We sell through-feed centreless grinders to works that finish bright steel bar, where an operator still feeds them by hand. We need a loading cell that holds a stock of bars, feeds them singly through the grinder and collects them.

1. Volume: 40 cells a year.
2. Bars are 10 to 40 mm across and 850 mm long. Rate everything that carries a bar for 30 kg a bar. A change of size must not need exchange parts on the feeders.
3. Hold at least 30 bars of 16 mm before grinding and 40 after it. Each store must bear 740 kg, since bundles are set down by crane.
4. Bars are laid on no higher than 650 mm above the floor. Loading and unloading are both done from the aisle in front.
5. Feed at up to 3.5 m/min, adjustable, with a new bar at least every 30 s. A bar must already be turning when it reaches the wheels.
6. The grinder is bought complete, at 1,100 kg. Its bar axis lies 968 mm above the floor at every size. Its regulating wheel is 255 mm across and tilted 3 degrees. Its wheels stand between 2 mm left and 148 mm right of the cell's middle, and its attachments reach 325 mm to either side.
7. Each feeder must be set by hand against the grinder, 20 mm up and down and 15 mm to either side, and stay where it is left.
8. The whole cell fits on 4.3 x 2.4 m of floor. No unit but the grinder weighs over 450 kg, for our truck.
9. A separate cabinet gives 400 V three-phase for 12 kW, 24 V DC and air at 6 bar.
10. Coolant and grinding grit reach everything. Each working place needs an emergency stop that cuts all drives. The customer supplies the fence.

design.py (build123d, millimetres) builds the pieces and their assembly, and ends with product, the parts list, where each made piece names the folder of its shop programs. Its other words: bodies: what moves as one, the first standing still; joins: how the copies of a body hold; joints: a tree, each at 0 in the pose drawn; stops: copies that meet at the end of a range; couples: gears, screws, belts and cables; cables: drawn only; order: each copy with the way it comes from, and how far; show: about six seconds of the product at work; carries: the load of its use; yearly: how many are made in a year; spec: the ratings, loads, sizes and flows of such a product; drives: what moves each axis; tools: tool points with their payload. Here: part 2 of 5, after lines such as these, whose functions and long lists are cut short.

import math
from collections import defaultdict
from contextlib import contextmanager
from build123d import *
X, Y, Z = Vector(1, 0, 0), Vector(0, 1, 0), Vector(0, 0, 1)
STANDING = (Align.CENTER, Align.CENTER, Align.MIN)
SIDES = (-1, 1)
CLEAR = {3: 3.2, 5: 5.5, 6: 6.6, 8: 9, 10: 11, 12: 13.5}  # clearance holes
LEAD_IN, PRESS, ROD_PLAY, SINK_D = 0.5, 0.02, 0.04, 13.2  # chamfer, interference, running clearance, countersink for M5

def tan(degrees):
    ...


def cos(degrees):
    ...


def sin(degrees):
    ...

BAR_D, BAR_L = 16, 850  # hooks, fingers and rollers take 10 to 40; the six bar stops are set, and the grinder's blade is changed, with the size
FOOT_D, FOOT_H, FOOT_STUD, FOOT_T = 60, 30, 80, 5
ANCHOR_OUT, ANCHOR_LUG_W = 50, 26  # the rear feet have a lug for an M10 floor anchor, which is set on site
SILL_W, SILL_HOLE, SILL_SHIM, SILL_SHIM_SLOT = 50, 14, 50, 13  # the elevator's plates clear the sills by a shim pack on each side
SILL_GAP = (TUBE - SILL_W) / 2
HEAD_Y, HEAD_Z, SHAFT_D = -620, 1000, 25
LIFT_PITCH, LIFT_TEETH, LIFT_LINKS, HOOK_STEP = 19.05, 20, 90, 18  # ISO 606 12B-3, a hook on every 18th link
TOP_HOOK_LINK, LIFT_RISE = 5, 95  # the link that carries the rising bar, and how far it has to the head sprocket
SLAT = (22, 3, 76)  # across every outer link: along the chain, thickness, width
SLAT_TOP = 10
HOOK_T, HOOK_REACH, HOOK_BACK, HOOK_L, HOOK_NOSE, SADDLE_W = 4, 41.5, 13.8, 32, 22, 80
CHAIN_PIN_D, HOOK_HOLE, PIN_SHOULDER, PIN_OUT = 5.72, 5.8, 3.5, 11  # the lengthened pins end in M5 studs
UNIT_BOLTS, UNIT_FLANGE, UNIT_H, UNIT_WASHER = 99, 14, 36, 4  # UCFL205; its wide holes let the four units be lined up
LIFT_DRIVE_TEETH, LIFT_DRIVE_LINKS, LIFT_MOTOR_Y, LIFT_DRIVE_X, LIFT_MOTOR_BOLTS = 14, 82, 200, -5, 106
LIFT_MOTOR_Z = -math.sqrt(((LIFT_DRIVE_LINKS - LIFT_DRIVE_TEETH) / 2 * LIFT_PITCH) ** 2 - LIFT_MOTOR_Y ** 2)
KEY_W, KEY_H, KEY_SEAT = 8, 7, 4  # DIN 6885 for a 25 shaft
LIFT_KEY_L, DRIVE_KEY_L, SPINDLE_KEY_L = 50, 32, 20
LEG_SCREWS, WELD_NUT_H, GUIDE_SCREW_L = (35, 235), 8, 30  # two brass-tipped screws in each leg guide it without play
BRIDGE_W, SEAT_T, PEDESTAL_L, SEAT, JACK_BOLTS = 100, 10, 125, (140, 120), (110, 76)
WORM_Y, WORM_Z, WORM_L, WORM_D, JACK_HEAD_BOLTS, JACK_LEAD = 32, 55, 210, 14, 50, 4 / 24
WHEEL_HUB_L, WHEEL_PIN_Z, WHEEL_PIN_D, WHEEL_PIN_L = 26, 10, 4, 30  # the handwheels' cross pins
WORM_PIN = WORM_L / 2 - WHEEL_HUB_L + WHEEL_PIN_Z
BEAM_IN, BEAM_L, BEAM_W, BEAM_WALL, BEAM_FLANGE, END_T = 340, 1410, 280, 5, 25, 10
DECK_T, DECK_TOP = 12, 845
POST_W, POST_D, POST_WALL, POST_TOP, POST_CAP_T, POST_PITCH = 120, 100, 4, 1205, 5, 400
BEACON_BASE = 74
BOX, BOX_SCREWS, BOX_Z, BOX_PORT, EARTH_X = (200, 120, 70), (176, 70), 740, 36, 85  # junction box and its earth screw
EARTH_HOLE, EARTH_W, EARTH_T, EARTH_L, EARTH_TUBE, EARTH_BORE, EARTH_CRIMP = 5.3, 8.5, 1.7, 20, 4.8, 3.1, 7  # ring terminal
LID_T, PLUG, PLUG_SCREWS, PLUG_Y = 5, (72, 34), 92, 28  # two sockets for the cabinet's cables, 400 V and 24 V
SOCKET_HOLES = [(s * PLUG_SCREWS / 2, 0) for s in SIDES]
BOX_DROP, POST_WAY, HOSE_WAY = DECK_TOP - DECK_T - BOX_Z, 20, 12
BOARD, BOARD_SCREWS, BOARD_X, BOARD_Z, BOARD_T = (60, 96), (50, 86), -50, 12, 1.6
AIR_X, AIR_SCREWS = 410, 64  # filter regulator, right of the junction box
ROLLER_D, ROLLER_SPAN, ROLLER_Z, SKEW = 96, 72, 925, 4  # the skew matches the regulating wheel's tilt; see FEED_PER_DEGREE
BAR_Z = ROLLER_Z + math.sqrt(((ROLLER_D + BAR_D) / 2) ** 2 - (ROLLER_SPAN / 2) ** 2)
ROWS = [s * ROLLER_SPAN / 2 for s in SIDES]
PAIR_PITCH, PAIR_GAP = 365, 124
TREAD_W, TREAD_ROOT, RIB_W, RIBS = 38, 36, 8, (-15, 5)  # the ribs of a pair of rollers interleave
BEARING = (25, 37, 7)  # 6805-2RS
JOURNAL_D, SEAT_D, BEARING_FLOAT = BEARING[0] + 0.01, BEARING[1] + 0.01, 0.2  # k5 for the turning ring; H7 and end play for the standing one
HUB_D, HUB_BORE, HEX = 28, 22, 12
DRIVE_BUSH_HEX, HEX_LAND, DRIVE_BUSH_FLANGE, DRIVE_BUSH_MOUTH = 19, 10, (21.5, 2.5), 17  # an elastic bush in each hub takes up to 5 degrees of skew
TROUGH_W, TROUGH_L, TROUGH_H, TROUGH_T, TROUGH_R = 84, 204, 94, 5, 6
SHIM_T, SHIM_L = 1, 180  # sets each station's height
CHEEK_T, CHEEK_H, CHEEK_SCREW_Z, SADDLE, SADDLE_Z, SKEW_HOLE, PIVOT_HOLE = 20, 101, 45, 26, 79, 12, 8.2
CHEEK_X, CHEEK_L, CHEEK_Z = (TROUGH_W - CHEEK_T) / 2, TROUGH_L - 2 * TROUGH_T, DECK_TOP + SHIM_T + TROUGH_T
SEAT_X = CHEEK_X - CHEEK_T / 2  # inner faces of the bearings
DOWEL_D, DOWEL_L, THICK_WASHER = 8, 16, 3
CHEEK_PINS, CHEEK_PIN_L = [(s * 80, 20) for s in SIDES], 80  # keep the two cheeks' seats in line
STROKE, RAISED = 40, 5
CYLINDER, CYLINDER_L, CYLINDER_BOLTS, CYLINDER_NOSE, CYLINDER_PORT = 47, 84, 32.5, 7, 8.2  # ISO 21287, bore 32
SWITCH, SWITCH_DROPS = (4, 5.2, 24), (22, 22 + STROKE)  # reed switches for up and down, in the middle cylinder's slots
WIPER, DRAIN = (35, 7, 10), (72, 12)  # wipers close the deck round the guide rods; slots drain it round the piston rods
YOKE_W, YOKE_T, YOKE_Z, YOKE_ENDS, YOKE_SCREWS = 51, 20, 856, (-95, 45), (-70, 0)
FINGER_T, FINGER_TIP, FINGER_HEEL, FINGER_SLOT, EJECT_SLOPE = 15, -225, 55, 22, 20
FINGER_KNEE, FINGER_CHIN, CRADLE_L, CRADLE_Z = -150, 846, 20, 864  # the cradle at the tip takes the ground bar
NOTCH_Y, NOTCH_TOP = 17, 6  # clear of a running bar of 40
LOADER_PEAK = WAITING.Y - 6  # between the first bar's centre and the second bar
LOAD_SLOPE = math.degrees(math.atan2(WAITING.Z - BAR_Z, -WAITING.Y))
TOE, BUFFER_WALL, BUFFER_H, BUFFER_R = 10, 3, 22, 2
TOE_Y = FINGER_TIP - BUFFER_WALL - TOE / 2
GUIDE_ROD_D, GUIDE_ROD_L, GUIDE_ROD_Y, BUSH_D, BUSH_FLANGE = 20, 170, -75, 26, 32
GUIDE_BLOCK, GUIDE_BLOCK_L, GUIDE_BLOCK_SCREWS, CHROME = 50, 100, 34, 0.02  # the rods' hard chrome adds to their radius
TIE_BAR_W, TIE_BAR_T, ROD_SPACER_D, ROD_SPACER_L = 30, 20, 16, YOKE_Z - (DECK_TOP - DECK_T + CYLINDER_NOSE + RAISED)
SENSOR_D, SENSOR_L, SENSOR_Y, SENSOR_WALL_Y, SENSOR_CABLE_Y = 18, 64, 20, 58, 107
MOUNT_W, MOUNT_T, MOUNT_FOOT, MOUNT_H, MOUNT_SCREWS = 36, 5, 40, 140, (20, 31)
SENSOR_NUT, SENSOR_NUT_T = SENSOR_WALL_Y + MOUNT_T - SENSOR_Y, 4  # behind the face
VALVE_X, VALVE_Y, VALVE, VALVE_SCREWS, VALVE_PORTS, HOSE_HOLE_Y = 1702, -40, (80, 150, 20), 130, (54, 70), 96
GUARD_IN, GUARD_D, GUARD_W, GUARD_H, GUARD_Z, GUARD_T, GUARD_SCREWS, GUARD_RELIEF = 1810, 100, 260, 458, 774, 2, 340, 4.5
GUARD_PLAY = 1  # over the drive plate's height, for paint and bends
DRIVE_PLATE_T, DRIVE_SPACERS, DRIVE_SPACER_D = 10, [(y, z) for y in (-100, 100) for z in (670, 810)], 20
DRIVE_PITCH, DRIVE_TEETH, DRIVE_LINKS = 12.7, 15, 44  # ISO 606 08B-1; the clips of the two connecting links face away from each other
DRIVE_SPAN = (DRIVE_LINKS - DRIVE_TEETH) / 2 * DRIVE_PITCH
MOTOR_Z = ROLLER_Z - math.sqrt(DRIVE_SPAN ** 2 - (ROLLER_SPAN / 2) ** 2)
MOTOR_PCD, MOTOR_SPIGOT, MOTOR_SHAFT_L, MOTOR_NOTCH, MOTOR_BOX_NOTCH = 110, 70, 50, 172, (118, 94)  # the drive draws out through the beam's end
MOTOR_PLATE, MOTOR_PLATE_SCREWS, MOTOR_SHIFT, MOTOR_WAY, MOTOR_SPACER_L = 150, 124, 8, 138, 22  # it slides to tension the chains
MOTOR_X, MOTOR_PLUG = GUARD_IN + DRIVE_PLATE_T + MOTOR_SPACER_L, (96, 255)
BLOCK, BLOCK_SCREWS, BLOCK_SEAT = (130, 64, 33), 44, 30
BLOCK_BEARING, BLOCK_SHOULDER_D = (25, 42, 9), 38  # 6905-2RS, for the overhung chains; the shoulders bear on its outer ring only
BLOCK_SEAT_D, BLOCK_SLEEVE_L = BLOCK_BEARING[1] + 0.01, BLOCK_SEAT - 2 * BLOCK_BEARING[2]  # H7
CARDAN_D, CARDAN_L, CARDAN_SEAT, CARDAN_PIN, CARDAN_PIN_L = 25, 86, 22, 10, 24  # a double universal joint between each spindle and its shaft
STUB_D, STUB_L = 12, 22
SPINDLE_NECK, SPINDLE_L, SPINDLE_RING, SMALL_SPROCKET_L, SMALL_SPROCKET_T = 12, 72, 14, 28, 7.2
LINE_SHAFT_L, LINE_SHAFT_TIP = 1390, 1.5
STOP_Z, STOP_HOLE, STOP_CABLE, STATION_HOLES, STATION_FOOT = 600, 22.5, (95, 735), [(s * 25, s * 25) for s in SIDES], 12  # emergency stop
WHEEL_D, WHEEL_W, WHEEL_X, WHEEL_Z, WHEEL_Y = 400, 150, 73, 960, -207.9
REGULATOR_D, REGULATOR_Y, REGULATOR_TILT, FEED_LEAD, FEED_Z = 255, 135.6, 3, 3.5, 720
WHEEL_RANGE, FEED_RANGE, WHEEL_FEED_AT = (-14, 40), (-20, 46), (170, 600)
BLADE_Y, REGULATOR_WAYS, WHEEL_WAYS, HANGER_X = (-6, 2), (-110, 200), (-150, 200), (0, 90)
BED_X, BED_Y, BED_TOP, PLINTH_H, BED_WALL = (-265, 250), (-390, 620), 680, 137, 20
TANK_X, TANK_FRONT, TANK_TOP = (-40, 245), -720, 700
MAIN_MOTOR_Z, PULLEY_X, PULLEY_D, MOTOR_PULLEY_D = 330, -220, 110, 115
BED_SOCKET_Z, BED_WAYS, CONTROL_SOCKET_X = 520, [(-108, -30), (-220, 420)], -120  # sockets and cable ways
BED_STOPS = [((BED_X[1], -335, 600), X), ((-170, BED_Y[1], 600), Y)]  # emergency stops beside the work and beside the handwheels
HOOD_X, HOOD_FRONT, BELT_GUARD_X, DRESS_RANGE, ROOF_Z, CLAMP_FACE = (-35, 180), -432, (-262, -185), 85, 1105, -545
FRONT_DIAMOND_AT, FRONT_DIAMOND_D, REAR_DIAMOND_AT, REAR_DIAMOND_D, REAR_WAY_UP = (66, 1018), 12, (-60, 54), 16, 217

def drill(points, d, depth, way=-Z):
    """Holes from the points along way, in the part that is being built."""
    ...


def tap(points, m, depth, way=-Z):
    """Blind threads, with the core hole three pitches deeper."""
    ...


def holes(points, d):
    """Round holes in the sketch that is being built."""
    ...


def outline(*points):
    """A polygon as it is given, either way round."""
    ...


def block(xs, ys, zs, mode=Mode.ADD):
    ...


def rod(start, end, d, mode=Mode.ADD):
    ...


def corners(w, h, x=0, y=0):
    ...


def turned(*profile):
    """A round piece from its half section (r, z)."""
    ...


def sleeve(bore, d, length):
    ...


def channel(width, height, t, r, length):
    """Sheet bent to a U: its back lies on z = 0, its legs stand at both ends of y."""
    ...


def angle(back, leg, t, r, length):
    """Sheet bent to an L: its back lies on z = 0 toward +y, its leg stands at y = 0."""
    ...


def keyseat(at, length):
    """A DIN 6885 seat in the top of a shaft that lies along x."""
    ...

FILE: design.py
# ---------------------------------------------------------------- Roller stations

def make_trough():
    with BuildPart() as trough:
        add(channel(TROUGH_L, TROUGH_H, TROUGH_T, TROUGH_R, TROUGH_W))
        drill([(0, 0, TROUGH_T)], PIVOT_HOLE, TROUGH_T)  # swivels on the dowel
        drill([(s * CHEEK_X, 0, TROUGH_T) for s in SIDES], SKEW_HOLE, TROUGH_T)  # room for 5 degrees of skew either way
        drill([(s * CHEEK_X, TROUGH_L / 2, TROUGH_T + CHEEK_SCREW_Z) for s in SIDES], CLEAR[6], TROUGH_L, -Y)
    return trough.part


def make_station_shim():
    """Peeled or packed until a test bar lies level on all stations."""
    with BuildPart() as shim:
        with BuildSketch():
            RectangleRounded(TROUGH_W, SHIM_L, 2)
            holes([(0, 0)], PIVOT_HOLE)
            holes([(s * CHEEK_X, 0) for s in SIDES], SKEW_HOLE)
        extrude(amount=SHIM_T)
    return shim.part


def bearing_seats(points, face, d, depth):
    """Seats for ball bearings, each with its lead-in."""
    drill([(x, y, face) for x, y in points], d, depth)
    with Locations(*[(x, y, face - LEAD_IN) for x, y in points]):
        Cone(d / 2, d / 2 + LEAD_IN, LEAD_IN, align=STANDING, mode=Mode.SUBTRACT)


CHEEK_BORES = [(y, ROLLER_Z - CHEEK_Z) for y in ROWS]
SHOULDER_D = 33  # bears on a 6805's outer ring only


def make_cheek():
    with BuildPart() as cheek:
        with BuildSketch() as side:
            Rectangle(CHEEK_L, CHEEK_H, align=(Align.CENTER, Align.MIN))
            chamfer(side.vertices().group_by(Axis.Y)[0], TROUGH_R)
            chamfer(side.vertices().group_by(Axis.Y)[-1], 14)
            with Locations((0, SADDLE_Z)):
                RectangleRounded(SADDLE, CHEEK_H, 1, align=(Align.CENTER, Align.MIN), mode=Mode.SUBTRACT)  # the clamp screw lies under the bar
            holes(CHEEK_BORES, SHOULDER_D)
            holes(CHEEK_PINS, DOWEL_D - PRESS)
        extrude(amount=CHEEK_T / 2, both=True)
        bearing_seats(CHEEK_BORES, CHEEK_T / 2, SEAT_D, BEARING[2] + BEARING_FLOAT)
        drill([(0, SADDLE_Z, 0)], SKEW_HOLE, SADDLE_Z, -Y)
        for s in SIDES:
            tap([(s * CHEEK_L / 2, CHEEK_SCREW_Z, 0)], 6, 14, -s * X)
    return cheek.part


HUB_L = 2 * (SEAT_X + BEARING[2] + 1)


def make_roller_hub():
    """The hexagon land in its middle holds the drive bush."""
    half = [(DRIVE_BUSH_HEX / 2 - 0.5, HEX_LAND / 2), (HUB_BORE / 2, HEX_LAND / 2), (HUB_BORE / 2, HUB_L / 2), (JOURNAL_D / 2 - LEAD_IN, HUB_L / 2), (JOURNAL_D / 2, HUB_L / 2 - LEAD_IN), (JOURNAL_D / 2, SEAT_X), (HUB_D / 2, SEAT_X)]
    with BuildPart() as hub:
        add(turned(*half, *[(r, -z) for r, z in half[::-1]]))
        with BuildSketch():
            RegularPolygon(DRIVE_BUSH_HEX / 2, 6, major_radius=False)
        extrude(amount=HEX_LAND, both=True, mode=Mode.SUBTRACT)
    return hub.part


def make_drive_bush():
    """Polyurethane, snapped into the hub. It grips the line shaft without play, carries it, and bends with the skew, so that nothing rubs."""
    (flange, t), land = DRIVE_BUSH_FLANGE, HEX_LAND / 2
    with BuildPart() as bush:
        with BuildSketch():
            RegularPolygon(DRIVE_BUSH_HEX / 2, 6, major_radius=False)
        extrude(amount=land, both=True)
        for s in SIDES:  # flanges, with a funnel for the shaft's tip
            add(turned((HEX / 2 - 0.5, s * land), (flange / 2, s * land), (flange / 2, s * (land + 1)), (DRIVE_BUSH_HEX / 2, s * (land + t)), (DRIVE_BUSH_MOUTH / 2, s * (land + t))))
        with BuildSketch():
            RegularPolygon(HEX / 2, 6, major_radius=False)
        extrude(amount=land + t, both=True, mode=Mode.SUBTRACT)
    return bush.part


def make_roller_tread():
    """Polyurethane, moulded onto the knurled hub; the ribs taper for the mould."""
    root, top = TREAD_ROOT / 2, ROLLER_D / 2
    ribs = [p for z in RIBS for p in ((root, z - RIB_W / 2), (top - 1, z - RIB_W / 2 + 0.5), (top, z - RIB_W / 2 + 1.5), (top, z + RIB_W / 2 - 1.5), (top - 1, z + RIB_W / 2 - 0.5), (root, z + RIB_W / 2))]
    return turned((HUB_D / 2, -TREAD_W / 2), *ribs, (root, TREAD_W / 2), (HUB_D / 2, TREAD_W / 2))


def make_line_shaft():
    """Its tip at z = 0 is chamfered, to find the bushes."""
    with BuildPart() as shaft:
        add(hexagon(HEX, LINE_SHAFT_L))
        chamfer(shaft.edges().group_by(Axis.Z)[0], LINE_SHAFT_TIP)
    return shaft.part


# ---------------------------------------------------------------- Loader and ejector

def finger_screw_places():
    return [(y, YOKE_Z + YOKE_T / 2 - BAR_Z) for y in YOKE_SCREWS]


def finger(top):
    """The origin is the centre of a bar on the rollers. Two slots let the finger rise past the line shafts; the toe at its tip wears a rubber cap."""
    foot, chin, cradle = YOKE_Z - BAR_Z, FINGER_CHIN - BAR_Z, CRADLE_Z - BAR_Z
    front, rear, toe = TOE_Y - TOE / 2, TOE_Y + TOE / 2, cradle + BUFFER_H - BUFFER_WALL
    with BuildPart() as plate:
        with BuildSketch():
            outline((FINGER_HEEL, foot), (FINGER_KNEE, foot), (FINGER_KNEE - 20, chin), (front, chin), (front, toe), (rear, toe), (rear, cradle), (FINGER_TIP + CRADLE_L, cradle), *top)
            with Locations(*[(y, ROLLER_Z + RAISED - 1 - STROKE - BAR_Z) for y in ROWS]):
                SlotCenterToCenter(2 * STROKE, FINGER_SLOT, rotation=90, mode=Mode.SUBTRACT)
            holes(finger_screw_places(), CLEAR[6])
        extrude(amount=FINGER_T / 2, both=True)
    return plate.part


def under_bar(y, slope):
    """A point of the slope that touches a bar on the rollers."""
    return y, y * tan(slope) - BAR_D / 2 / cos(slope)


def make_ejector_finger():
    """Lifts the ground bar; it rolls forward to the buffer and is let down onto the rack."""
    return finger([under_bar(y, EJECT_SLOPE) for y in (FINGER_KNEE, FINGER_HEEL)])


def make_loader_finger():
    """Lifts the first bar over its stop, and holds the next back with its upright face; the bar rolls into the notch and is let down onto the rollers."""
    peak = under_bar(LOADER_PEAK, -LOAD_SLOPE)
    return finger([(LOADER_PEAK, peak[1] - STROKE), peak, under_bar(NOTCH_Y, -LOAD_SLOPE), (NOTCH_Y, NOTCH_TOP), (FINGER_HEEL, NOTCH_TOP)])


def make_yoke():
    with BuildPart() as yoke:
        with BuildSketch():
            with Locations((0, sum(YOKE_ENDS) / 2)):
                Rectangle(YOKE_W, YOKE_ENDS[1] - YOKE_ENDS[0])
            holes([(0, 0)], CLEAR[8])
            holes([(0, GUIDE_ROD_Y)], CLEAR[10])
        extrude(amount=YOKE_T / 2, both=True)
        for s in SIDES:
            tap([(s * YOKE_W / 2, y, 0) for y in YOKE_SCREWS], 6, 13, -s * X)
    return yoke.part


def make_rod_spacer():
    return sleeve(CLEAR[8], ROD_SPACER_D, ROD_SPACER_L)


def make_guide_rod():
    r = (GUIDE_ROD_D - ROD_PLAY) / 2 - CHROME
    with BuildPart() as guide:
        add(turned((0, 0), (r - LEAD_IN, 0), (r, LEAD_IN), (r, GUIDE_ROD_L - LEAD_IN), (r - LEAD_IN, GUIDE_ROD_L), (0, GUIDE_ROD_L)))
        tap([(0, 0, 0)], 10, 18, Z)
        tap([(0, 0, GUIDE_ROD_L)], 10, 18)
    return guide.part


def make_guide_block():
    """Holds two bushes far enough apart to take the moment of a bar on the fingers' tips. Its top lies on z = 0."""
    with BuildPart() as guide:
        block((-GUIDE_BLOCK / 2, GUIDE_BLOCK / 2), (-GUIDE_BLOCK / 2, GUIDE_BLOCK / 2), (-GUIDE_BLOCK_L, 0))
        drill([(0, 0, 0)], BUSH_D, GUIDE_BLOCK_L)
        chamfer(guide.edges().filter_by(GeomType.CIRCLE), LEAD_IN)
        tap([(x, y, 0) for x, y in corners(GUIDE_BLOCK_SCREWS, GUIDE_BLOCK_SCREWS)], 6, 16)
    return guide.part


def make_tie_bar():
    with BuildPart() as tie:
        Box(2 * PAIR_PITCH + TIE_BAR_W, TIE_BAR_W, TIE_BAR_T)
        drill([(k * PAIR_PITCH, 0, TIE_BAR_T / 2) for k in (-1, 0, 1)], CLEAR[10], TIE_BAR_T)
    return tie.part


def make_sensor_mount():
    """The upright lies on z = 0, y runs up from the deck."""
    with BuildPart() as mount:
        add(angle(MOUNT_H, MOUNT_FOOT, MOUNT_T, MOUNT_T, MOUNT_W))
        drill([(0, BAR_Z - DECK_TOP, MOUNT_T)], SENSOR_D, MOUNT_T)  # M18 x 1
        drill([(s * MOUNT_SCREWS[0] / 2, 0, MOUNT_SCREWS[1]) for s in SIDES], CLEAR[5], MOUNT_T, Y)
    return mount.part


# ---------------------------------------------------------------- Line drives

def drive_plate_screw_places():
    return [(y, z - GUARD_Z) for y, z in [(0, ROLLER_Z + s * BLOCK_SCREWS / 2) for s in SIDES] + DRIVE_SPACERS]


def motor_plate_screw_places(z=0):
    return corners(MOTOR_PLATE_SCREWS, MOTOR_PLATE_SCREWS, 0, z)


def motor_screw_places(z=0):
    return [(MOTOR_PCD / 2 * cos(a), z + MOTOR_PCD / 2 * sin(a)) for a in (0, 90, 180, 270)]


def make_motor_plate():
    """Brings the motor's flange out to the chains. All eight screws lie clear of them."""
    with BuildPart() as plate:
        with BuildSketch():
            RectangleRounded(MOTOR_PLATE, MOTOR_PLATE + MOTOR_SHIFT, 8)
            holes([(0, 0)], MOTOR_SPIGOT + 0.5)
            holes(motor_screw_places(), CLEAR[8])
            with Locations(*motor_plate_screw_places()):
                SlotCenterToCenter(MOTOR_SHIFT, CLEAR[8], rotation=90, mode=Mode.SUBTRACT)
        extrude(amount=DRIVE_PLATE_T / 2, both=True)
    return plate.part


def make_motor_spacer():
    return sleeve(CLEAR[8], DRIVE_SPACER_D, MOTOR_SPACER_L)


def make_drive_plate():
    """The origin lies behind the guard's middle."""
    w = GUARD_W - 2 * GUARD_T
    with BuildPart() as plate:
        with BuildSketch():
            Rectangle(w, GUARD_H - 2 * GUARD_T - GUARD_PLAY)
            holes([(y, ROLLER_Z - GUARD_Z) for y in ROWS], BLOCK_SHOULDER_D)
            with Locations((0, MOTOR_Z - GUARD_Z)):
                SlotCenterToCenter(MOTOR_SHIFT, MOTOR_WAY, rotation=90, mode=Mode.SUBTRACT)
            holes(motor_plate_screw_places(MOTOR_Z - GUARD_Z), 8)
            holes(drive_plate_screw_places(), CLEAR[8])
            holes([(STOP_CABLE[0], STOP_CABLE[1] - GUARD_Z)], HOSE_WAY)
        extrude(amount=DRIVE_PLATE_T / 2, both=True)
        for s in SIDES:
            tap([(s * w / 2, k * GUARD_SCREWS / 2, 0) for k in SIDES], 5, 12, -s * X)
    return plate.part


DRIVE_SPACER_L = GUARD_IN - BEAM_IN - BEAM_L


def make_drive_spacer():
    return sleeve(CLEAR[8], DRIVE_SPACER_D, DRIVE_SPACER_L)


def make_spindle_block():
    """Each seat takes two bearings and their sleeves; the drive plate closes it."""
    with BuildPart() as housing:
        Box(*BLOCK)
        drill([(y, 0, BLOCK[2] / 2) for y in ROWS], BLOCK_SHOULDER_D, BLOCK[2])
        bearing_seats([(y, 0) for y in ROWS], BLOCK[2] / 2, BLOCK_SEAT_D, BLOCK_SEAT)
        drill([(0, s * BLOCK_SCREWS / 2, BLOCK[2] / 2) for s in SIDES], 8, BLOCK[2])
    return housing.part


SPINDLE_SHOULDER = STUB_L + SPINDLE_NECK
SPINDLE_KEY_Z = SPINDLE_SHOULDER + BLOCK_SEAT + SPINDLE_RING + SMALL_SPROCKET_L / 2


def make_spindle():
    """Takes the universal joint on its stub at z = 0 and a sprocket at the far end."""
    r, stub, end = JOURNAL_D / 2, (STUB_D - ROD_PLAY) / 2, SPINDLE_SHOULDER + SPINDLE_L
    with BuildPart() as spindle:
        add(turned((0, 0), (stub - LEAD_IN, 0), (stub, LEAD_IN), (stub, STUB_L), (HUB_D / 2, STUB_L),
                   (HUB_D / 2, SPINDLE_SHOULDER), (r, SPINDLE_SHOULDER), (r, end - LEAD_IN), (r - LEAD_IN, end), (0, end)))
        add(Rot(0, 90, 0) * keyseat(-SPINDLE_KEY_Z, SPINDLE_KEY_L), mode=Mode.SUBTRACT)
        drill([(0, STUB_D / 2, CARDAN_PIN)], WHEEL_PIN_D - PRESS, STUB_D, -Y)
    return spindle.part


def make_guard():
    """A tray of one sheet; its face lies on z = 0."""
    with BuildPart() as guard:
        add(channel(GUARD_H, GUARD_D, GUARD_T, GUARD_T, GUARD_W - 2 * GUARD_RELIEF))
        add(channel(GUARD_W, GUARD_D, GUARD_T, GUARD_T, GUARD_H - 2 * GUARD_RELIEF), rotation=(0, 0, 90))
        drill([(0, STOP_Z - GUARD_Z, GUARD_T)], STOP_HOLE, GUARD_T)
        drill([(GUARD_W / 2, s * GUARD_SCREWS / 2, GUARD_D - DRIVE_PLATE_T / 2) for s in SIDES], CLEAR[5], GUARD_W, -X)
    return guard.part


def make_field_board():
    """Fuse, inputs with LEDs for four sensors and two cylinder switches, and switches for valve and beacon; the elevator's uses one input only."""
    with BuildPart() as board:
        with BuildSketch():
            Rectangle(*BOARD)
            holes(corners(*BOARD_SCREWS), CLEAR[3])
        extrude(amount=BOARD_T)
    return board.part


# ---------------------------------------------------------------- Bought: fasteners and machine elements

def shank(m, length):
    return [(0, -length), (m / 2 - 0.6, -length), (m / 2, 0.6 - length)]


def socket_head(profile, top, key, depth):
    with BuildPart() as screw:
        add(turned(*profile))
        with BuildSketch(Plane.XY.offset(top)):
            RegularPolygon(key / 2, 6, major_radius=False)
        extrude(amount=-depth, mode=Mode.SUBTRACT)
    return screw.part


def make_cap_screw(m, length):
    d, key = {3: (5.5, 2.5), 5: (8.5, 4), 6: (10, 5), 8: (13, 6), 10: (16, 8)}[m]  # ISO 4762
    return socket_head([*shank(m, length), (m / 2, 0), (d / 2, 0), (d / 2, 0.9 * m), (d / 2 - 0.1 * m, m), (0, m)], m, key, 0.55 * m)


def make_button_screw(m, length):
    d, k, key = {5: (9.5, 2.75, 3), 6: (10.5, 3.3, 4)}[m]  # ISO 7380
    return socket_head([*shank(m, length), (m / 2, 0), (d / 2, 0), (d / 2, 0.15 * k), (0.45 * d, 0.4 * k), (0.35 * d, 0.75 * k), (0.23 * d, k), (0, k)], k, key, 0.6 * k)


def make_countersunk_screw(length):
    return socket_head([*shank(5, length), (2.5, -3.1), (5.6, 0), (0, 0)], 0, 3, 2.2)  # ISO 10642 M5


def make_set_screw(m, length):
    return socket_head([*shank(m, length), (m / 2, 0), (0, 0)], 0, m / 2, m / 2)  # ISO 4026


def make_guide_screw():
    """M10 with a brass tip; its top lies on z = 0."""
    return socket_head([(0, -GUIDE_SCREW_L), (3.5, -GUIDE_SCREW_L), (3.5, 2 - GUIDE_SCREW_L), (4.4, 2 - GUIDE_SCREW_L), (5, 2.6 - GUIDE_SCREW_L), (5, 0), (0, 0)], 0, 5, 5)


def hexagon(flats, height):
    with BuildPart() as part:
        with BuildSketch():
            RegularPolygon(flats / 2, 6, major_radius=False)
        extrude(amount=height)
    return part.part


def make_bolt(m, length):
    with BuildPart() as bolt:  # ISO 4017
        add(hexagon(*{10: (16, 6.4)}[m]))
        add(turned(*shank(m, length), (m / 2, 0), (0, 0)))
    return bolt.part


NUTS = {5: (8, 4.7), 8: (13, 6.8), 10: (16, 8.4), 12: (18, 10.8), 22: (28, 5)}  # ISO 4032, and a panel nut: across flats, height


def make_nut(m):
    with BuildPart() as nut:
        add(hexagon(*NUTS[m]))
        drill([(0, 0, 0)], m, NUTS[m][1], Z)
    return nut.part


def make_lock_nut():
    with BuildPart() as nut:  # ISO 7040 M5
        add(make_nut(5))
        add(turned((2.5, NUTS[5][1]), (3.75, NUTS[5][1]), (3.2, 6.2), (2.5, 6.2)))
    return nut.part


def make_weld_nut():
    with BuildPart() as nut:  # DIN 929 M10
        add(hexagon(17, WELD_NUT_H))
        drill([(0, 0, 0)], 10, WELD_NUT_H, Z)
    return nut.part


def make_earth_lug():
    """The palm lies on z = 0; the wire leaves along x."""
    end = EARTH_L - EARTH_W / 2
    with BuildPart() as lug:
        with BuildSketch():
            Circle(EARTH_W / 2)
            with Locations((EARTH_W / 4, 0)):
                Rectangle(EARTH_W / 2 + 0.2, EARTH_W)
            Circle(EARTH_HOLE / 2, mode=Mode.SUBTRACT)
        extrude(amount=EARTH_T)
        with BuildSketch(Plane.YZ.offset(EARTH_W / 2)):
            with Locations((0, EARTH_T / 2)):
                RectangleRounded(EARTH_W, EARTH_T, 0.2 * EARTH_T)
        with BuildSketch(Plane.YZ.offset(end - EARTH_CRIMP)):
            with Locations((0, EARTH_TUBE / 2)):
                RectangleRounded(EARTH_TUBE, EARTH_TUBE, EARTH_TUBE / 2 - 0.02)
        loft()
        with BuildSketch(Plane.YZ.offset(end - EARTH_CRIMP)):
            with Locations((0, EARTH_TUBE / 2)):
                Circle(EARTH_TUBE / 2)
        extrude(amount=EARTH_CRIMP)
        with BuildSketch(Plane.YZ.offset(end)):
            with Locations((0, EARTH_TUBE / 2)):
                Circle(EARTH_BORE / 2)
        extrude(amount=-EARTH_CRIMP, mode=Mode.SUBTRACT)
        with Locations((end - EARTH_CRIMP + 1.3, 0, EARTH_TUBE)):
            Cylinder(0.8, EARTH_TUBE, mode=Mode.SUBTRACT)  # shows that the wire is home
    return lug.part


def make_buffer():
    """Open underneath, on z = 0."""
    with BuildPart() as cap:
        Box(FINGER_T + 2 * BUFFER_WALL, TOE + 2 * BUFFER_WALL, BUFFER_H, align=STANDING)
        fillet(cap.edges().filter_by(Axis.Z) + cap.edges().group_by(Axis.Z)[-1], BUFFER_R)
        Box(FINGER_T, TOE, BUFFER_H - BUFFER_WALL, align=STANDING, mode=Mode.SUBTRACT)
    return cap.part


def make_dowel(d, length):
    r, end = d / 2, d / 10  # ISO 2338
    return turned((0, 0), (r - end, 0), (r, end), (r, length - end), (r - end, length), (0, length))


def make_cable_bush(d):
    """Pushed into a hole of that size; its flange lies on z = 0."""
    r = d / 2
    return turned((r - 1.5, 1.5), (r + 2, 1.5), (r + 2, 0), (r + 0.4, 0), (r + 0.4, -8), (r - 1.5, -8))


def make_key(length):
    with BuildPart() as key:
        with BuildSketch():
            SlotOverall(length, KEY_W)
        extrude(amount=KEY_H)
    return key.part


def make_inner_ring():
    return sleeve(BEARING[0], 28.8, BEARING[2])


def make_outer_ring():
    return sleeve(29.2, BEARING[1], BEARING[2])


def make_spindle_inner_ring():
    return sleeve(BLOCK_BEARING[0], 30.2, BLOCK_BEARING[2])


def make_spindle_outer_ring():
    return sleeve(30.6, BLOCK_BEARING[1], BLOCK_BEARING[2])


def make_guide_bush():
    r = BUSH_D / 2 + PRESS  # s7
    return turned((GUIDE_ROD_D / 2, 3), (BUSH_FLANGE / 2, 3), (BUSH_FLANGE / 2, 0), (r, 0), (r, -16.4), (r - 0.6, -17), (GUIDE_ROD_D / 2, -17))


def make_wiper():
    """The deck's top is z = 0; the lip stands above it."""
    d, case, h = WIPER
    return turned((GUIDE_ROD_D / 2 + 1.5, -case), (d / 2 + 0.1, -case), (d / 2 + 0.1, 0), (GUIDE_ROD_D / 2 + 3, 0), (GUIDE_ROD_D / 2 + 1, h - case), (GUIDE_ROD_D / 2 - 0.1, h - case), (GUIDE_ROD_D / 2 + 1.5, -1))


def make_sill_shim():
    """Its slot opens toward +x."""
    with BuildPart() as shim:
        with BuildSketch():
            RectangleRounded(SILL_SHIM, SILL_SHIM, 3)
            with Locations((SILL_SHIM / 2, 0)):
                SlotCenterToCenter(SILL_SHIM, SILL_SHIM_SLOT, mode=Mode.SUBTRACT)
        extrude(amount=SILL_GAP)
    return shim.part


def make_cardan():
    """DIN 808, double, with its two boots: a hexagon bore at z = 0, a round one at the far end."""
    r = CARDAN_D / 2
    boots = [p for z in (28, 58) for p in ((r, z - 7), (r + 1.5, z - 5), (r + 1.5, z + 5), (r, z + 7))]
    with BuildPart() as cardan:
        add(turned((0, 0), (r, 0), *boots, (r, CARDAN_L), (0, CARDAN_L)))
        with BuildSketch():
            RegularPolygon(HEX / 2 + 0.05, 6, major_radius=False)
        extrude(amount=CARDAN_SEAT, mode=Mode.SUBTRACT)
        drill([(0, 0, CARDAN_L)], STUB_D, CARDAN_SEAT)
        drill([(0, r, CARDAN_PIN)], 6, r, -Y)  # M6 set screw on a flat of the hexagon
        drill([(0, r, CARDAN_L - CARDAN_PIN)], WHEEL_PIN_D - PRESS, CARDAN_D, -Y)
    return cardan.part


def make_foot():
    with BuildPart() as foot:
        add(turned((0, 0), (FOOT_D / 2, 0), (FOOT_D / 2, FOOT_T), (12, 17), (6, 19), (6, FOOT_H + FOOT_STUD - 1), (5, FOOT_H + FOOT_STUD), (0, FOOT_H + FOOT_STUD)))
        with Locations((0, 0, FOOT_H - 8)):
            add(hexagon(18, 8))
    return foot.part


def make_anchor_foot():
    """Its lug points along x."""
    with BuildPart() as foot:
        add(make_foot())
        with BuildSketch():
            with Locations((ANCHOR_OUT / 2, 0)):
                SlotCenterToCenter(ANCHOR_OUT, ANCHOR_LUG_W)
            holes([(ANCHOR_OUT, 0)], CLEAR[10])
        extrude(amount=FOOT_T)
    return foot.part


def make_handwheel():
    """DIN 950, 125 across, with a pinned hub and a handle."""
    with BuildPart() as wheel:
        add(turned((WORM_D / 2, 0), (15, 0), (15, 20), (54, 24), (54, 29), (12, WHEEL_HUB_L), (WORM_D / 2, WHEEL_HUB_L)))
        with Locations((0, 0, 27)):
            Torus(55, 7.5)
        drill([(35 * cos(a), 35 * sin(a), 40) for a in (60, 180, 300)], 24, 30)
        rod((55, 0, 30), (55, 0, 85), 16)
        drill([(15, 0, WHEEL_PIN_Z)], WHEEL_PIN_D - PRESS, 30, -X)
    return wheel.part


def make_unit_housing():
    """A two-bolt flange bearing with its insert's outer ring; the bolts lie on x."""
    with BuildPart() as housing:
        with BuildSketch():
            Circle(34)
            with Locations(*[(s * UNIT_BOLTS / 2, 0) for s in SIDES]):
                Circle(15.5)
            outline((-55, 14.4), (-12.7, 31.5), (12.7, 31.5), (55, 14.4), (55, -14.4), (12.7, -31.5), (-12.7, -31.5), (-55, -14.4))
            holes([(s * UNIT_BOLTS / 2, 0) for s in SIDES], 16)
        extrude(amount=UNIT_FLANGE)
        with Locations((0, 0, UNIT_FLANGE)):
            Cone(32, 30, 13, align=STANDING)
        drill([(0, 0, 0)], 33.8, UNIT_H, Z)
    return housing.part


def make_unit_ring():
    return turned((SHAFT_D / 2, 2), (16.85, 2), (16.85, UNIT_H), (SHAFT_D / 2, UNIT_H))


# ---------------------------------------------------------------- Bought: chains and sprockets, ISO 606

CHAIN_12B = dict(pitch=LIFT_PITCH, roller=12.07, inner=11.68, plate=1.9, height=16.1)
CHAIN_08B = dict(pitch=DRIVE_PITCH, roller=8.51, inner=7.75, plate=1.6, height=11.8)
TRIPLEX = (-19.46, 0, 19.46)


def chain_pins(pitch, teeth, links, lead=0):
    """Round two equal sprockets, the first at the origin and the second on x; lead: the first pin's place, in pitches."""
    r, run, pins = pitch / 2 / sin(180 / teeth), (links - teeth) / 2, []
    for k in range(links):
        half, s = divmod((k + lead) % links, links / 2)
        pin = Vector(s * pitch, r) if s < run else Vector(run * pitch, 0) + Vector(0, r).rotate(Axis.Z, (run - s) * 360 / teeth)
        pins.append(Vector(run * pitch, 0) - pin if half else pin)
    return pins


def chain_links(pins):
    return [Location((p + q) / 2, (0, 0, math.degrees(math.atan2(q.Y - p.Y, q.X - p.X)))) for p, q in zip(pins, pins[1:] + pins[:1])]


def chain(pins, rows, pitch, roller, inner, plate, height, slat=None):
    over = inner / 2 + plate
    with BuildPart() as inside:
        for z in rows:
            for face in (z - over, z + inner / 2):
                with BuildSketch(Plane.XY.offset(face)):
                    SlotCenterToCenter(pitch, height)
                extrude(amount=plate)
            with Locations(*[(s * pitch / 2, 0, z) for s in SIDES]):
                Cylinder(roller / 2, inner)
    with BuildPart() as outside:
        faces = [rows[0] - over - plate, *[z + s * over for z in rows for s in SIDES], rows[-1] + over + plate]
        for low, high in zip(faces[::2], faces[1::2]):
            with BuildSketch(Plane.XY.offset(low)):
                SlotCenterToCenter(pitch, height - 1)
            extrude(amount=high - low)
        if slat:
            with Locations((0, SLAT_TOP - slat[1] / 2, 0)):
                Box(*slat)
    with BuildPart() as loop:
        add([solid.moved(place) for k, place in enumerate(chain_links(pins)) for solid in (inside, outside)[k % 2].part.solids()], clean=False)
    return loop.part


LIFT_PINS = chain_pins(LIFT_PITCH, LIFT_TEETH, LIFT_LINKS)
LIFT_DRIVE_PINS = chain_pins(LIFT_PITCH, LIFT_DRIVE_TEETH, LIFT_DRIVE_LINKS, ((90 + math.degrees(math.atan2(LIFT_MOTOR_Y, -LIFT_MOTOR_Z))) * LIFT_DRIVE_TEETH / 360) % 1)
DRIVE_LEAN = math.degrees(math.asin(ROLLER_SPAN / 2 / DRIVE_SPAN))
DRIVE_PINS = chain_pins(DRIVE_PITCH, DRIVE_TEETH, DRIVE_LINKS, ((90 + DRIVE_LEAN) * DRIVE_TEETH / 360) % 1)
HOOK_LINKS = chain_links(LIFT_PINS)[TOP_HOOK_LINK::HOOK_STEP]  # the first two are rising


def make_lift_chain():
    """With the three attachment links that are not on the rising run."""
    with BuildPart() as loop:
        add(chain(LIFT_PINS, TRIPLEX, **CHAIN_12B, slat=SLAT), clean=False)
        add(make_hook_links(HOOK_LINKS[2:]), clean=False)
    return loop.part


def make_lift_drive_chain():
    return chain(LIFT_DRIVE_PINS, (0,), **CHAIN_12B)


def make_line_chain():
    return chain(DRIVE_PINS, (0,), **CHAIN_08B)

def make_hook_links(places):
    """The chain's attachment links, with two lengthened pins to each side."""
    with BuildPart() as link:
        block((-HOOK_L / 2, HOOK_L / 2), (-8, SLAT_TOP + 2.3), (-SADDLE_W / 2, SADDLE_W / 2))
        block((-HOOK_L, HOOK_L), (-8, SLAT_TOP + 0.3), (-SLAT[2] / 2, SLAT[2] / 2), Mode.SUBTRACT)
        for x, s in corners(LIFT_PITCH, 2):
            for out, d in ((PIN_SHOULDER, CHAIN_PIN_D), (PIN_OUT, 5)):
                rod((x, 0, s * SADDLE_W / 2), (x, 0, s * (SADDLE_W / 2 + out)), d)
    return Part(Compound([link.part.solid().moved(place) for place in places]).wrapped)


def sprocket(pitch, roller, teeth, width, rows, hub, length, bore, screw=None, barrel=True):
    """The teeth are centred on z = 0, the hub points along +z; a tooth gap, the keyway and its set screw lie on +x."""
    r, seat, start = pitch / 2 / sin(180 / teeth), 0.505 * roller + 0.05, rows[0] - width / 2
    tip, root = r + 0.25 * pitch, r - 0.47 * pitch
    with BuildPart() as wheel:
        for z in rows:
            with BuildSketch(Plane.XY.offset(z - width / 2)):
                Circle(tip)
                with PolarLocations(r, teeth):
                    Circle(seat, mode=Mode.SUBTRACT)
                    Polygon((-0.4 * seat, -0.915 * seat), (0.3 * pitch, -1.5 * seat), (0.3 * pitch, 1.5 * seat), (-0.4 * seat, 0.915 * seat), align=None, mode=Mode.SUBTRACT)
            extrude(amount=width)
        if barrel:
            rod((0, 0, start), (0, 0, -start), 2 * root)
        rod((0, 0, start), (0, 0, start + length), hub)
        drill([(0, 0, start)], bore, length, Z)
        if screw is not None:
            block((0, SHAFT_D / 2 + KEY_H - KEY_SEAT + 0.3), (-KEY_W / 2, KEY_W / 2), (start, start + length), Mode.SUBTRACT)
            drill([(hub / 2, 0, screw)], 6, hub / 2, -X)
    return wheel.part


SPROCKETS = {"Head sprocket": (70, 70 - 25 - 9), "Lift drive sprocket": (62, 35 - 5.55 - 9),
             "Line sprocket": (45, SMALL_SPROCKET_L - SMALL_SPROCKET_T / 2 - 9), "Motor sprocket": (45, 0)}  # hub, and its set screw's height
CHAIN_PLANES = [s * (SMALL_SPROCKET_L - SMALL_SPROCKET_T) / 2 for s in SIDES]


def make_head_sprocket():
    return sprocket(LIFT_PITCH, 12.07, LIFT_TEETH, 11.08, TRIPLEX, 70, 70, SHAFT_D, SPROCKETS["Head sprocket"][1])


def make_tail_sprocket():
    return sprocket(LIFT_PITCH, 12.07, LIFT_TEETH, 11.08, TRIPLEX, 70, 70, SHAFT_D + 0.1)


def make_lift_drive_sprocket():
    return sprocket(LIFT_PITCH, 12.07, LIFT_DRIVE_TEETH, 11.1, (0,), 62, 35, SHAFT_D, SPROCKETS["Lift drive sprocket"][1])


def make_line_sprocket():
    return sprocket(DRIVE_PITCH, 8.51, DRIVE_TEETH, SMALL_SPROCKET_T, (0,), 45, SMALL_SPROCKET_L, SHAFT_D, SPROCKETS["Line sprocket"][1])


def make_motor_sprocket():
    return sprocket(DRIVE_PITCH, 8.51, DRIVE_TEETH, SMALL_SPROCKET_T, CHAIN_PLANES, 45, SMALL_SPROCKET_L, SHAFT_D, SPROCKETS["Motor sprocket"][1], barrel=False)


# ---------------------------------------------------------------- Bought: drives

def finned_motor(d, length, cowl):
    """An IEC motor along z with its fan cowl at the far end and its terminal box toward +y."""
    with BuildPart() as motor:
        with BuildSketch():
            Circle(d / 2 - 9)
            with PolarLocations(d / 2 - 7, 20):
                Rectangle(12, 4)
        extrude(amount=length - cowl)
        with Locations((0, 0, length - cowl)):
            Cylinder(d / 2, cowl, align=STANDING)
        fillet(motor.edges().sort_by(Axis.Z)[-1], 14)
        block((-40, 40), (d / 2 - 20, d / 2 + 33), (25, 115))
    return motor.part


def keyed_output(length, key_from):
    with BuildPart() as shaft:
        rod((0, 0, -50), (0, 0, length), SHAFT_D)
        block((0, SHAFT_D / 2 + KEY_H - KEY_SEAT), (-KEY_W / 2, KEY_W / 2), (key_from, length - 3))
    return shaft.part


def make_line_gearmotor():
    """Frame 80 with a helical stage; the flange's face lies on z = 0."""
    with BuildPart() as case:
        add(turned((0, -120), (74, -120), (74, -100), (60, -88), (60, -12), (65, -12), (65, 0), (MOTOR_SPIGOT / 2, 0), (MOTOR_SPIGOT / 2, 3), (0, 3)))
        add(Pos(0, 0, -120) * Rot(0, 180, 0) * finned_motor(158, 240, 80))
        drill([(0, 0, 3)], SHAFT_D + 0.1, 53.5)
        rod((0, MOTOR_PLUG[0], -235), (0, MOTOR_PLUG[0], -MOTOR_PLUG[1]), 26)  # the lead's plug
        drill([(x, y, 0) for x, y in motor_screw_places()], 8, 16)
    return case.part


def make_line_output():
    return keyed_output(MOTOR_SHAFT_L, 7)


def make_lift_gearmotor():
    """Size 63 worm reducer with an output flange on z = 0; the brake motor stands along y."""
    with BuildPart() as case:
        block((-72, 102), (-72, 72), (-135, -32))
        fillet(case.edges().filter_by(Axis.Z), 18)
        add(turned((0, -140), (55, -140), (55, -14), (87, -14), (87, 0), (0, 0)))
        rod((63, 72, -88), (63, 95, -88), 120)
        add(Location(Plane((63, 95, -88), x_dir=X, z_dir=Y)) * finned_motor(158, 300, 130))
        drill([(0, 0, 0)], SHAFT_D + 0.1, 50.5)
        drill([(x, y, 0) for x, y in corners(LIFT_MOTOR_BOLTS, LIFT_MOTOR_BOLTS)], 10, 14)
    return case.part


def make_lift_output():
    return keyed_output(66, 30)


def make_jack_housing():
    with BuildPart() as housing:
        block((-45, 45), (-48, 58), (0, 112))
        fillet(housing.edges().filter_by(Axis.Z), 8)
        with BuildSketch():
            RectangleRounded(SEAT[0] - 6, SEAT[1] - 20, 8)
            holes(corners(*JACK_BOLTS), CLEAR[8])
        extrude(amount=12)
        rod((0, 0, 112), (0, 0, 130), 60)
        drill([(0, 0, 0)], 20.1, 130, Z)
        drill([(-45, WORM_Y, WORM_Z)], WORM_D + 0.1, 90, X)
        drill([(-25.1, WORM_Y, WORM_Z)], 42.4, 50.2, X)
    return housing.part


def make_jack_worm():
    r, half = WORM_D / 2 - 0.02, WORM_L / 2
    with BuildPart() as worm:
        add(turned((0, -half), (r, -half), (r, -25), (21, -25), (21, 25), (r, 25), (r, half), (0, half)))
        drill([(WORM_D / 2, 0, s * WORM_PIN) for s in SIDES], WHEEL_PIN_D - PRESS, WORM_D, -X)
    return worm.part


def make_jack_spindle():
    """Tr20 x 4, its head plate's top on z = 0."""
    with BuildPart() as spindle:
        add(turned((0, 0), (35, 0), (35, -12), (16, -12), (16, -30), (10, -30), (10, -350), (0, -350)))
        drill([(s * JACK_HEAD_BOLTS / 2, 0, 0) for s in SIDES], CLEAR[8], 12)
    return spindle.part


def make_cylinder():
    """The front face lies on z = 0, the ports look toward +y."""
    with BuildPart() as body:
        with BuildSketch():
            RectangleRounded(CYLINDER, CYLINDER, 4.7)
            with Locations(*[(s * (CYLINDER / 2 - 2), 0) for s in SIDES]):
                Rectangle(4, 5.2, mode=Mode.SUBTRACT)  # slots for reed switches
        extrude(amount=-CYLINDER_L)
        drill([(x, y, 0) for x, y in corners(CYLINDER_BOLTS, CYLINDER_BOLTS)], 6, 14)
        drill([(0, CYLINDER / 2, z) for z in (-CYLINDER_PORT, CYLINDER_PORT - CYLINDER_L)], 9.728, 7.5, -Y)  # G1/8
        drill([(0, 0, 0)], 12.2, CYLINDER_L - 16)
    return body.part


def make_piston_rod():
    return turned((0, 16 - CYLINDER_L), (6, 16 - CYLINDER_L), (6, CYLINDER_NOSE), (4, CYLINDER_NOSE), (4, CYLINDER_NOSE - 14), (0, CYLINDER_NOSE - 14))


def make_cylinder_switch():
    """Clamps itself in the cylinder's slot; its lead leaves toward +x."""
    with BuildPart() as switch:
        Box(*SWITCH)
        rod((0, 0, -8), (SWITCH[0] / 2 + 4, 0, -8), 3.6)
    return switch.part


def make_flow_control():
    """A G1/8 exhaust throttle with silencer and needle screw."""
    with BuildPart() as throttle:
        add(turned((0, -6), (4.864, -6), (4.864, 0), (6.5, 0), (6.5, 6), (8, 6), (8, 20), (3, 20), (3, 25), (5, 25), (5, 29), (0, 29)))
        add(hexagon(14, 5))
    return throttle.part


def make_banjo_tee():
    """G1/8, for 6 mm hose."""
    with BuildPart() as fitting:
        add(turned((0, -6), (4.864, -6), (4.864, 0), (7, 0), (7, 26), (0, 26)))
        rod((-16, 0, 18), (16, 0, 18), 12)
        drill([(-16, 0, 18)], 6.4, 32, X)
    return fitting.part


def make_hose_plug():
    return turned((0, -12), (3.2, -12), (3.2, 0), (4.5, 0), (4.5, 10), (0, 10))


def make_filter_regulator():
    """With gauge, bowl and dump valve, on a wall plate; its outlet looks into the wall, and y points down."""
    with BuildPart() as unit:
        block((-22, 22), (-22, 22), (3, 56))
        fillet(unit.edges().filter_by(Axis.Z), 4)
        block((-40, 40), (-24, 24), (0, 3))
        rod((0, -70, 32), (0, 95, 32), 38)
        rod((0, 0, 56), (0, 0, 74), 42)
        rod((-60, 14, 40), (0, 14, 40), 14)  # coupling for the works' air
        drill([(s * AIR_SCREWS / 2, 0, 3) for s in SIDES], CLEAR[5], 3)
        drill([(0, 0, 0)], 9, 20, Z)
        drill([(0, 0, 0)], HOSE_WAY + 4, 5, Z)
    return unit.part


def make_valve():
    """5/2 valve with sub-base, pilot silencers and coil; its outlets look toward +y, its two exhausts upward."""
    w, length, h = VALVE
    with BuildPart() as valve:
        Box(w, length, h, align=STANDING)
        block((-14, 14), (-55, 55), (h, h + 32))
        fillet(valve.edges().filter_by(Axis.Y), 2)
        for x, y in corners(*VALVE_PORTS)[1::2]:
            rod((x, y, h), (x, y, h + 26), 16)
        drill([(x, y, h) for x, y in corners(*VALVE_PORTS)[::2]], 9.728, 7.5)  # G1/8
        drill([(0, s * VALVE_SCREWS / 2, h) for s in SIDES], CLEAR[5], h)
    return valve.part


def make_sensor():
    """With its lock nut; the face lies on z = 0."""
    with BuildPart() as sensor:
        add(turned((0, 0), (8, 0), (8, 8), (SENSOR_D / 2, 8), (SENSOR_D / 2, SENSOR_L - 6), (5, SENSOR_L - 6), (5, SENSOR_L), (0, SENSOR_L)))
        with Locations((0, 0, SENSOR_NUT)):
            add(hexagon(24, SENSOR_NUT_T))
    return sensor.part


def make_beacon_base():
    return turned((5, -12), (SENSOR_D / 2, -12), (SENSOR_D / 2, 0), (30, 0), (30, 10), (20, 18), (20, 36), (31, 44), (31, BEACON_BASE), (0, BEACON_BASE), (0, 20), (5, 20))


def make_beacon_lens():
    with BuildPart() as lens:
        Cylinder(32, 54, align=STANDING)
        fillet(lens.edges().sort_by(Axis.Z)[-1], 18)
    return lens.part


def make_stop_button():
    """IEC 60947-5-5, for a 22.5 hole; the panel's face is z = 0."""
    return turned((0, -42), (10, -42), (10, -14), (11, -14), (11, 0), (15, 0), (15, 8), (9, 8), (9, 14), (20, 16), (20, 24), (12, 29), (0, 30))


def make_stop_station():
    with BuildPart() as station:
        with BuildSketch():
            RectangleRounded(68, 68, 6)
            holes(STATION_HOLES, CLEAR[5])
        extrude(amount=32)
        drill([(x, y, 32) for x, y in STATION_HOLES], 10, 32 - STATION_FOOT)
        drill([(0, 0, 0)], BOX_PORT + 6, 20, Z)
        add(turned((0, 32), (9, 32), (9, 38), (20, 40), (20, 48), (12, 53), (0, 54)))
    return station.part


def make_junction_box():
    """With bosses for the board and a terminal rail for the motor; its back lies on z = 0."""
    w, h, d = BOX
    with BuildPart() as box:
        with BuildSketch():
            RectangleRounded(w, h, 6)
        extrude(amount=d)
        block((3 - w / 2, w / 2 - 3), (3 - h / 2, h / 2 - 3), (3, d), Mode.SUBTRACT)
        bosses = corners(*BOARD_SCREWS, BOARD_X)
        for x, y in bosses:
            rod((x, y, 3), (x, y, BOARD_Z), 7)
        block((36, 72), (-45, 45), (3, 28))
        drill([(x, y, BOARD_Z) for x, y in bosses], 3, 9)
        drill([(0, 0, 3)], BOX_PORT, 3)
        drill([(x, y, 3) for x, y in corners(*BOX_SCREWS) + [(EARTH_X, 0)]], CLEAR[5], 3)
        drill([(-w / 2, 0, POST_D / 2)], POST_WAY, w, X)  # membrane entries
    return box.part


def make_junction_lid():
    with BuildPart() as lid:
        with BuildSketch():
            RectangleRounded(*BOX[:2], 6)
            with Locations(*[(0, s * PLUG_Y) for s in SIDES]):
                RectangleRounded(*PLUG, 3, mode=Mode.SUBTRACT)
            holes(corners(PLUG_SCREWS, 2 * PLUG_Y), 5)
        extrude(amount=LID_T)
    return lid.part


def panel_socket(columns, rows, pole, key):
    """Its key lets only its own plug in, one way round; its terminals reach through the lid."""
    w, h = PLUG
    with BuildPart() as socket:
        with BuildSketch():
            RectangleRounded(PLUG_SCREWS + 14, h + 10, 5)
            holes(SOCKET_HOLES, CLEAR[5])
        extrude(amount=3)
        with BuildSketch(Plane.XY.offset(3)):
            RectangleRounded(w + 6, h + 6, 5)
            RectangleRounded(w, h, 2, mode=Mode.SUBTRACT)
        extrude(amount=24)
        block((key - 2, key + 2), (h / 2 - 3, h / 2), (3, 27))
        block((2 - w / 2, w / 2 - 2), (2 - h / 2, h / 2 - 2), (-LID_T, 14))
        drill([(56 * ((k + 0.5) / columns - 0.5), 24 * ((n + 0.5) / rows - 0.5), 14) for k in range(columns) for n in range(rows)], pole, 8)
    return socket.part


def make_supply_socket():
    return panel_socket(3, 2, 2.5, -22)


def make_lift_socket():
    return panel_socket(3, 2, 2.5, 10)


def make_grinder_socket():
    return panel_socket(8, 2, 4, 24)


def make_signal_socket():
    return panel_socket(8, 3, 1.6, -4)


def make_bar():
    with BuildPart() as bar:
        Cylinder(BAR_D / 2, BAR_L, rotation=(0, 90, 0))
        chamfer(bar.edges().filter_by(GeomType.CIRCLE), 1)
    return bar.part


# ---------------------------------------------------------------- Bought: the grinder, its parts drawn where they stand

def along_x(xs, y, z, d, mode=Mode.ADD):
    rod((xs[0], y, z), (xs[1], y, z), d, mode)


REGULATOR_AXIS = Vector(cos(REGULATOR_TILT), 0, sin(REGULATOR_TILT))
REGULATOR = Plane((WHEEL_X, REGULATOR_Y, WHEEL_Z), x_dir=REGULATOR_AXIS, z_dir=REGULATOR_AXIS.cross(Y))  # the rear dresser's way is tilted with its wheel


def tilted(start, end, d, mode=Mode.ADD):
    """A round on the regulating wheel's axis, measured from that wheel's middle."""
    rod(REGULATOR.origin + REGULATOR_AXIS * start, REGULATOR.origin + REGULATOR_AXIS * end, d, mode)


def inside(span, wall):
    return span[0] + wall, span[1] - wall


def swept(half):
    """The room along y for what reaches so far to each side of the wheel's axis and goes with its slide."""
    return WHEEL_Y - half + WHEEL_RANGE[0], WHEEL_Y + half + WHEEL_RANGE[1]


def bed_stop_places():
    return [Location(Plane(point, x_dir=Z, z_dir=out)) for point, out in BED_STOPS]


def bed_socket_places():
    return [Location(Plane((x, BED_Y[1], BED_SOCKET_Z), x_dir=X, z_dir=Y)) for x in (0, CONTROL_SOCKET_X)]


def bed_threads():
    """Where the screws of the stop stations and sockets enter, and the way out."""
    return [((place * Pos(point)).position, Plane(place).z_dir) for places, points in ((bed_stop_places(), STATION_HOLES), (bed_socket_places(), SOCKET_HOLES))
            for place in places for point in points]


def make_grinder_plinth():
    with BuildPart() as plinth:
        block(BED_X, BED_Y, (0, PLINTH_H))
        block(TANK_X, (TANK_FRONT, BED_Y[0]), (0, PLINTH_H))
        fillet(plinth.edges().filter_by(Axis.Z), 2)
        block(inside(BED_X, 40), inside(BED_Y, 40), (0, PLINTH_H), Mode.SUBTRACT)
    return plinth.part


def make_grinder_bed():
    with BuildPart() as bed:
        block(BED_X, BED_Y, (PLINTH_H, BED_TOP))
        fillet(bed.edges().filter_by(Axis.Z), 8)
        for ys in ((BED_Y[0] + BED_WALL, 60), (60 + BED_WALL, BED_Y[1] - BED_WALL)):  # motor room and rear cell
            block(inside(BED_X, BED_WALL), ys, (PLINTH_H + BED_WALL, BED_TOP - 2 * BED_WALL), Mode.SUBTRACT)
        for xs, half in (((PULLEY_X - 24, PULLEY_X + 24), 75), (inside(HANGER_X, -2), 42)):  # ways for the belt and the motor's hanger
            block(xs, swept(half), (BED_TOP - 2 * BED_WALL, BED_TOP), Mode.SUBTRACT)
        block((BED_X[0], TANK_X[0]), (BED_Y[0], BED_Y[0] + 3), (BED_TOP - 44, BED_TOP - 40), Mode.SUBTRACT)  # seam of the table
        for xs, ys in ((REGULATOR_WAYS, (55, BED_Y[1] - 40)), (WHEEL_WAYS, (BED_Y[0] + 10, -50))):  # slideways
            for x in xs:
                block((x - 20, x + 20), ys, (BED_TOP, BED_TOP + 15))
        drill([(WHEEL_FEED_AT[0], 0, WHEEL_FEED_AT[1])], 20.1, BED_Y[1], Y)
        block((WHEEL_X - 50, WHEEL_X + 50), (BED_Y[1] - 30, BED_Y[1]), (BED_TOP, FEED_Z + 35))
        rod((WHEEL_X, BED_Y[1] - 30, FEED_Z), (WHEEL_X, BED_Y[1], FEED_Z), 20.1, Mode.SUBTRACT)
        with Locations(*bed_socket_places()):  # for the cabinet's two cables
            Box(*PLUG, 2 * BED_WALL, mode=Mode.SUBTRACT)
        for point, out in BED_STOPS:
            drill([point], HOSE_WAY, BED_WALL, -out)
        for point, out in bed_threads():
            tap([point], 5, 10, -out)
        drill([(0, 50, BED_SOCKET_Z)], 80, 40, Y)
        drill([(x, y, BED_TOP) for x, y in BED_WAYS], 10, 2 * BED_WALL)
        drill([(BED_X[0], BED_WAYS[1][1], BED_SOCKET_Z)], 11.5, BED_X[1] - BED_X[0], X)
        rod((BED_X[1] - 10, 255, BED_TOP - 20), (293, 255, BED_TOP - 20), 30)  # lever of the coolant cock
        rod((288, 255, BED_TOP - 25), (288, 255, 1035), 12)
        with Locations((288, 255, 1045)):
            Sphere(14)
    return bed.part


def make_grinder_tank():
    with BuildPart() as tank:
        block(TANK_X, (TANK_FRONT, BED_Y[0]), (PLINTH_H, TANK_TOP))
        fillet(tank.edges().filter_by(Axis.Z).group_by(Axis.Y)[0], 5)
        block(inside(TANK_X, 4), (TANK_FRONT + 4, BED_Y[0] - 4), (PLINTH_H + 4, TANK_TOP - 4), Mode.SUBTRACT)
    return tank.part


def make_wheel_head():
    """Slides on the bed. It carries the spindle on both sides of the wheel, the front dresser's slideway and, on a hanger inside the bed, its motor and feed nut."""
    x, z = WHEEL_FEED_AT
    with BuildPart() as head:
        block((BELT_GUARD_X[1], 245), (-375, -90), (BED_TOP + 1, 740))
        for way in WHEEL_WAYS:
            block((way - 20.05, way + 20.05), BED_Y, (BED_TOP, BED_TOP + 15.05), Mode.SUBTRACT)
        block(HANGER_X, (WHEEL_Y - 40, WHEEL_Y + 40), (MAIN_MOTOR_Z + 135, BED_TOP + 1))
        block((HANGER_X[1], x + 30), (WHEEL_Y - 25, WHEEL_Y + 25), (z - 30, z + 30))
        drill([(x, WHEEL_Y - 25, z)], 40, 50, Y)
        for xs, d in (((BELT_GUARD_X[1], HOOD_X[0]), 210), ((HOOD_X[1], 245), 130)):
            block(xs, (WHEEL_Y - d / 2 + 4, WHEEL_Y + d / 2 - 4), (740, WHEEL_Z))
            along_x(xs, WHEEL_Y, WHEEL_Z, d)
            block(xs, (-440, WHEEL_Y), (790, 880))
        along_x((245, 258), WHEEL_Y, WHEEL_Z, 100)
        along_x((BELT_GUARD_X[1], 240), WHEEL_Y, WHEEL_Z, 70.1, Mode.SUBTRACT)
        block((BELT_GUARD_X[1], 258), (-575, -440), (815, 915))
        for xs in ((-150, -129), (245, 258)):
            block(xs, (-565, -455), (915, 1010))
        for xs in ((-144, -25), (155, 215)):  # pockets of the clamp screws
            block(xs, (-575, CLAMP_FACE), (850, 895), Mode.SUBTRACT)
    return head.part


def make_wheel_hood():
    with BuildPart() as hood:
        for wall, mode in ((0, Mode.ADD), (8, Mode.SUBTRACT)):
            with BuildSketch(Plane.YZ.offset(HOOD_X[0] + wall)) as side:
                outline((HOOD_FRONT + wall, 740), (-40 - wall, 740), (-40 - wall, 1180 - wall), (HOOD_FRONT + wall, 1180 - wall))
                fillet(side.vertices().group_by(Axis.Y)[-1].sort_by(Axis.X)[0], 130 - wall)
                fillet(side.vertices().group_by(Axis.Y)[-1].sort_by(Axis.X)[-1], 150 - wall)
            extrude(amount=HOOD_X[1] - HOOD_X[0] - 2 * wall, mode=mode)
        block(HOOD_X, (-70, 0), (740, ROOF_Z + 5), Mode.SUBTRACT)  # open toward the work
        block(inside(HOOD_X, 14), (-440, -420), (FRONT_DIAMOND_AT[1] - 9, FRONT_DIAMOND_AT[1] + 9), Mode.SUBTRACT)  # slot for the diamond
        along_x(HOOD_X, WHEEL_Y, WHEEL_Z, 74, Mode.SUBTRACT)
    return hood.part


def make_hood_knob():
    with BuildPart() as knob:
        with BuildSketch():
            Circle(16)
            with PolarLocations(18, 6):
                Circle(4.5, mode=Mode.SUBTRACT)
        extrude(amount=12)
    return knob.part


def make_grinder_screw():
    """The head of an M8 screw."""
    return socket_head([(0, 0), (6.5, 0), (6.5, 7.2), (5.7, 8), (0, 8)], 8, 6, 4.4)


WHEEL_FACES = (WHEEL_X - WHEEL_W / 2, WHEEL_X + WHEEL_W / 2)


def make_grinding_wheel():
    with BuildPart() as wheel:
        along_x(WHEEL_FACES, WHEEL_Y, WHEEL_Z, WHEEL_D)
        along_x(WHEEL_FACES, WHEEL_Y, WHEEL_Z, 203, Mode.SUBTRACT)
    return wheel.part
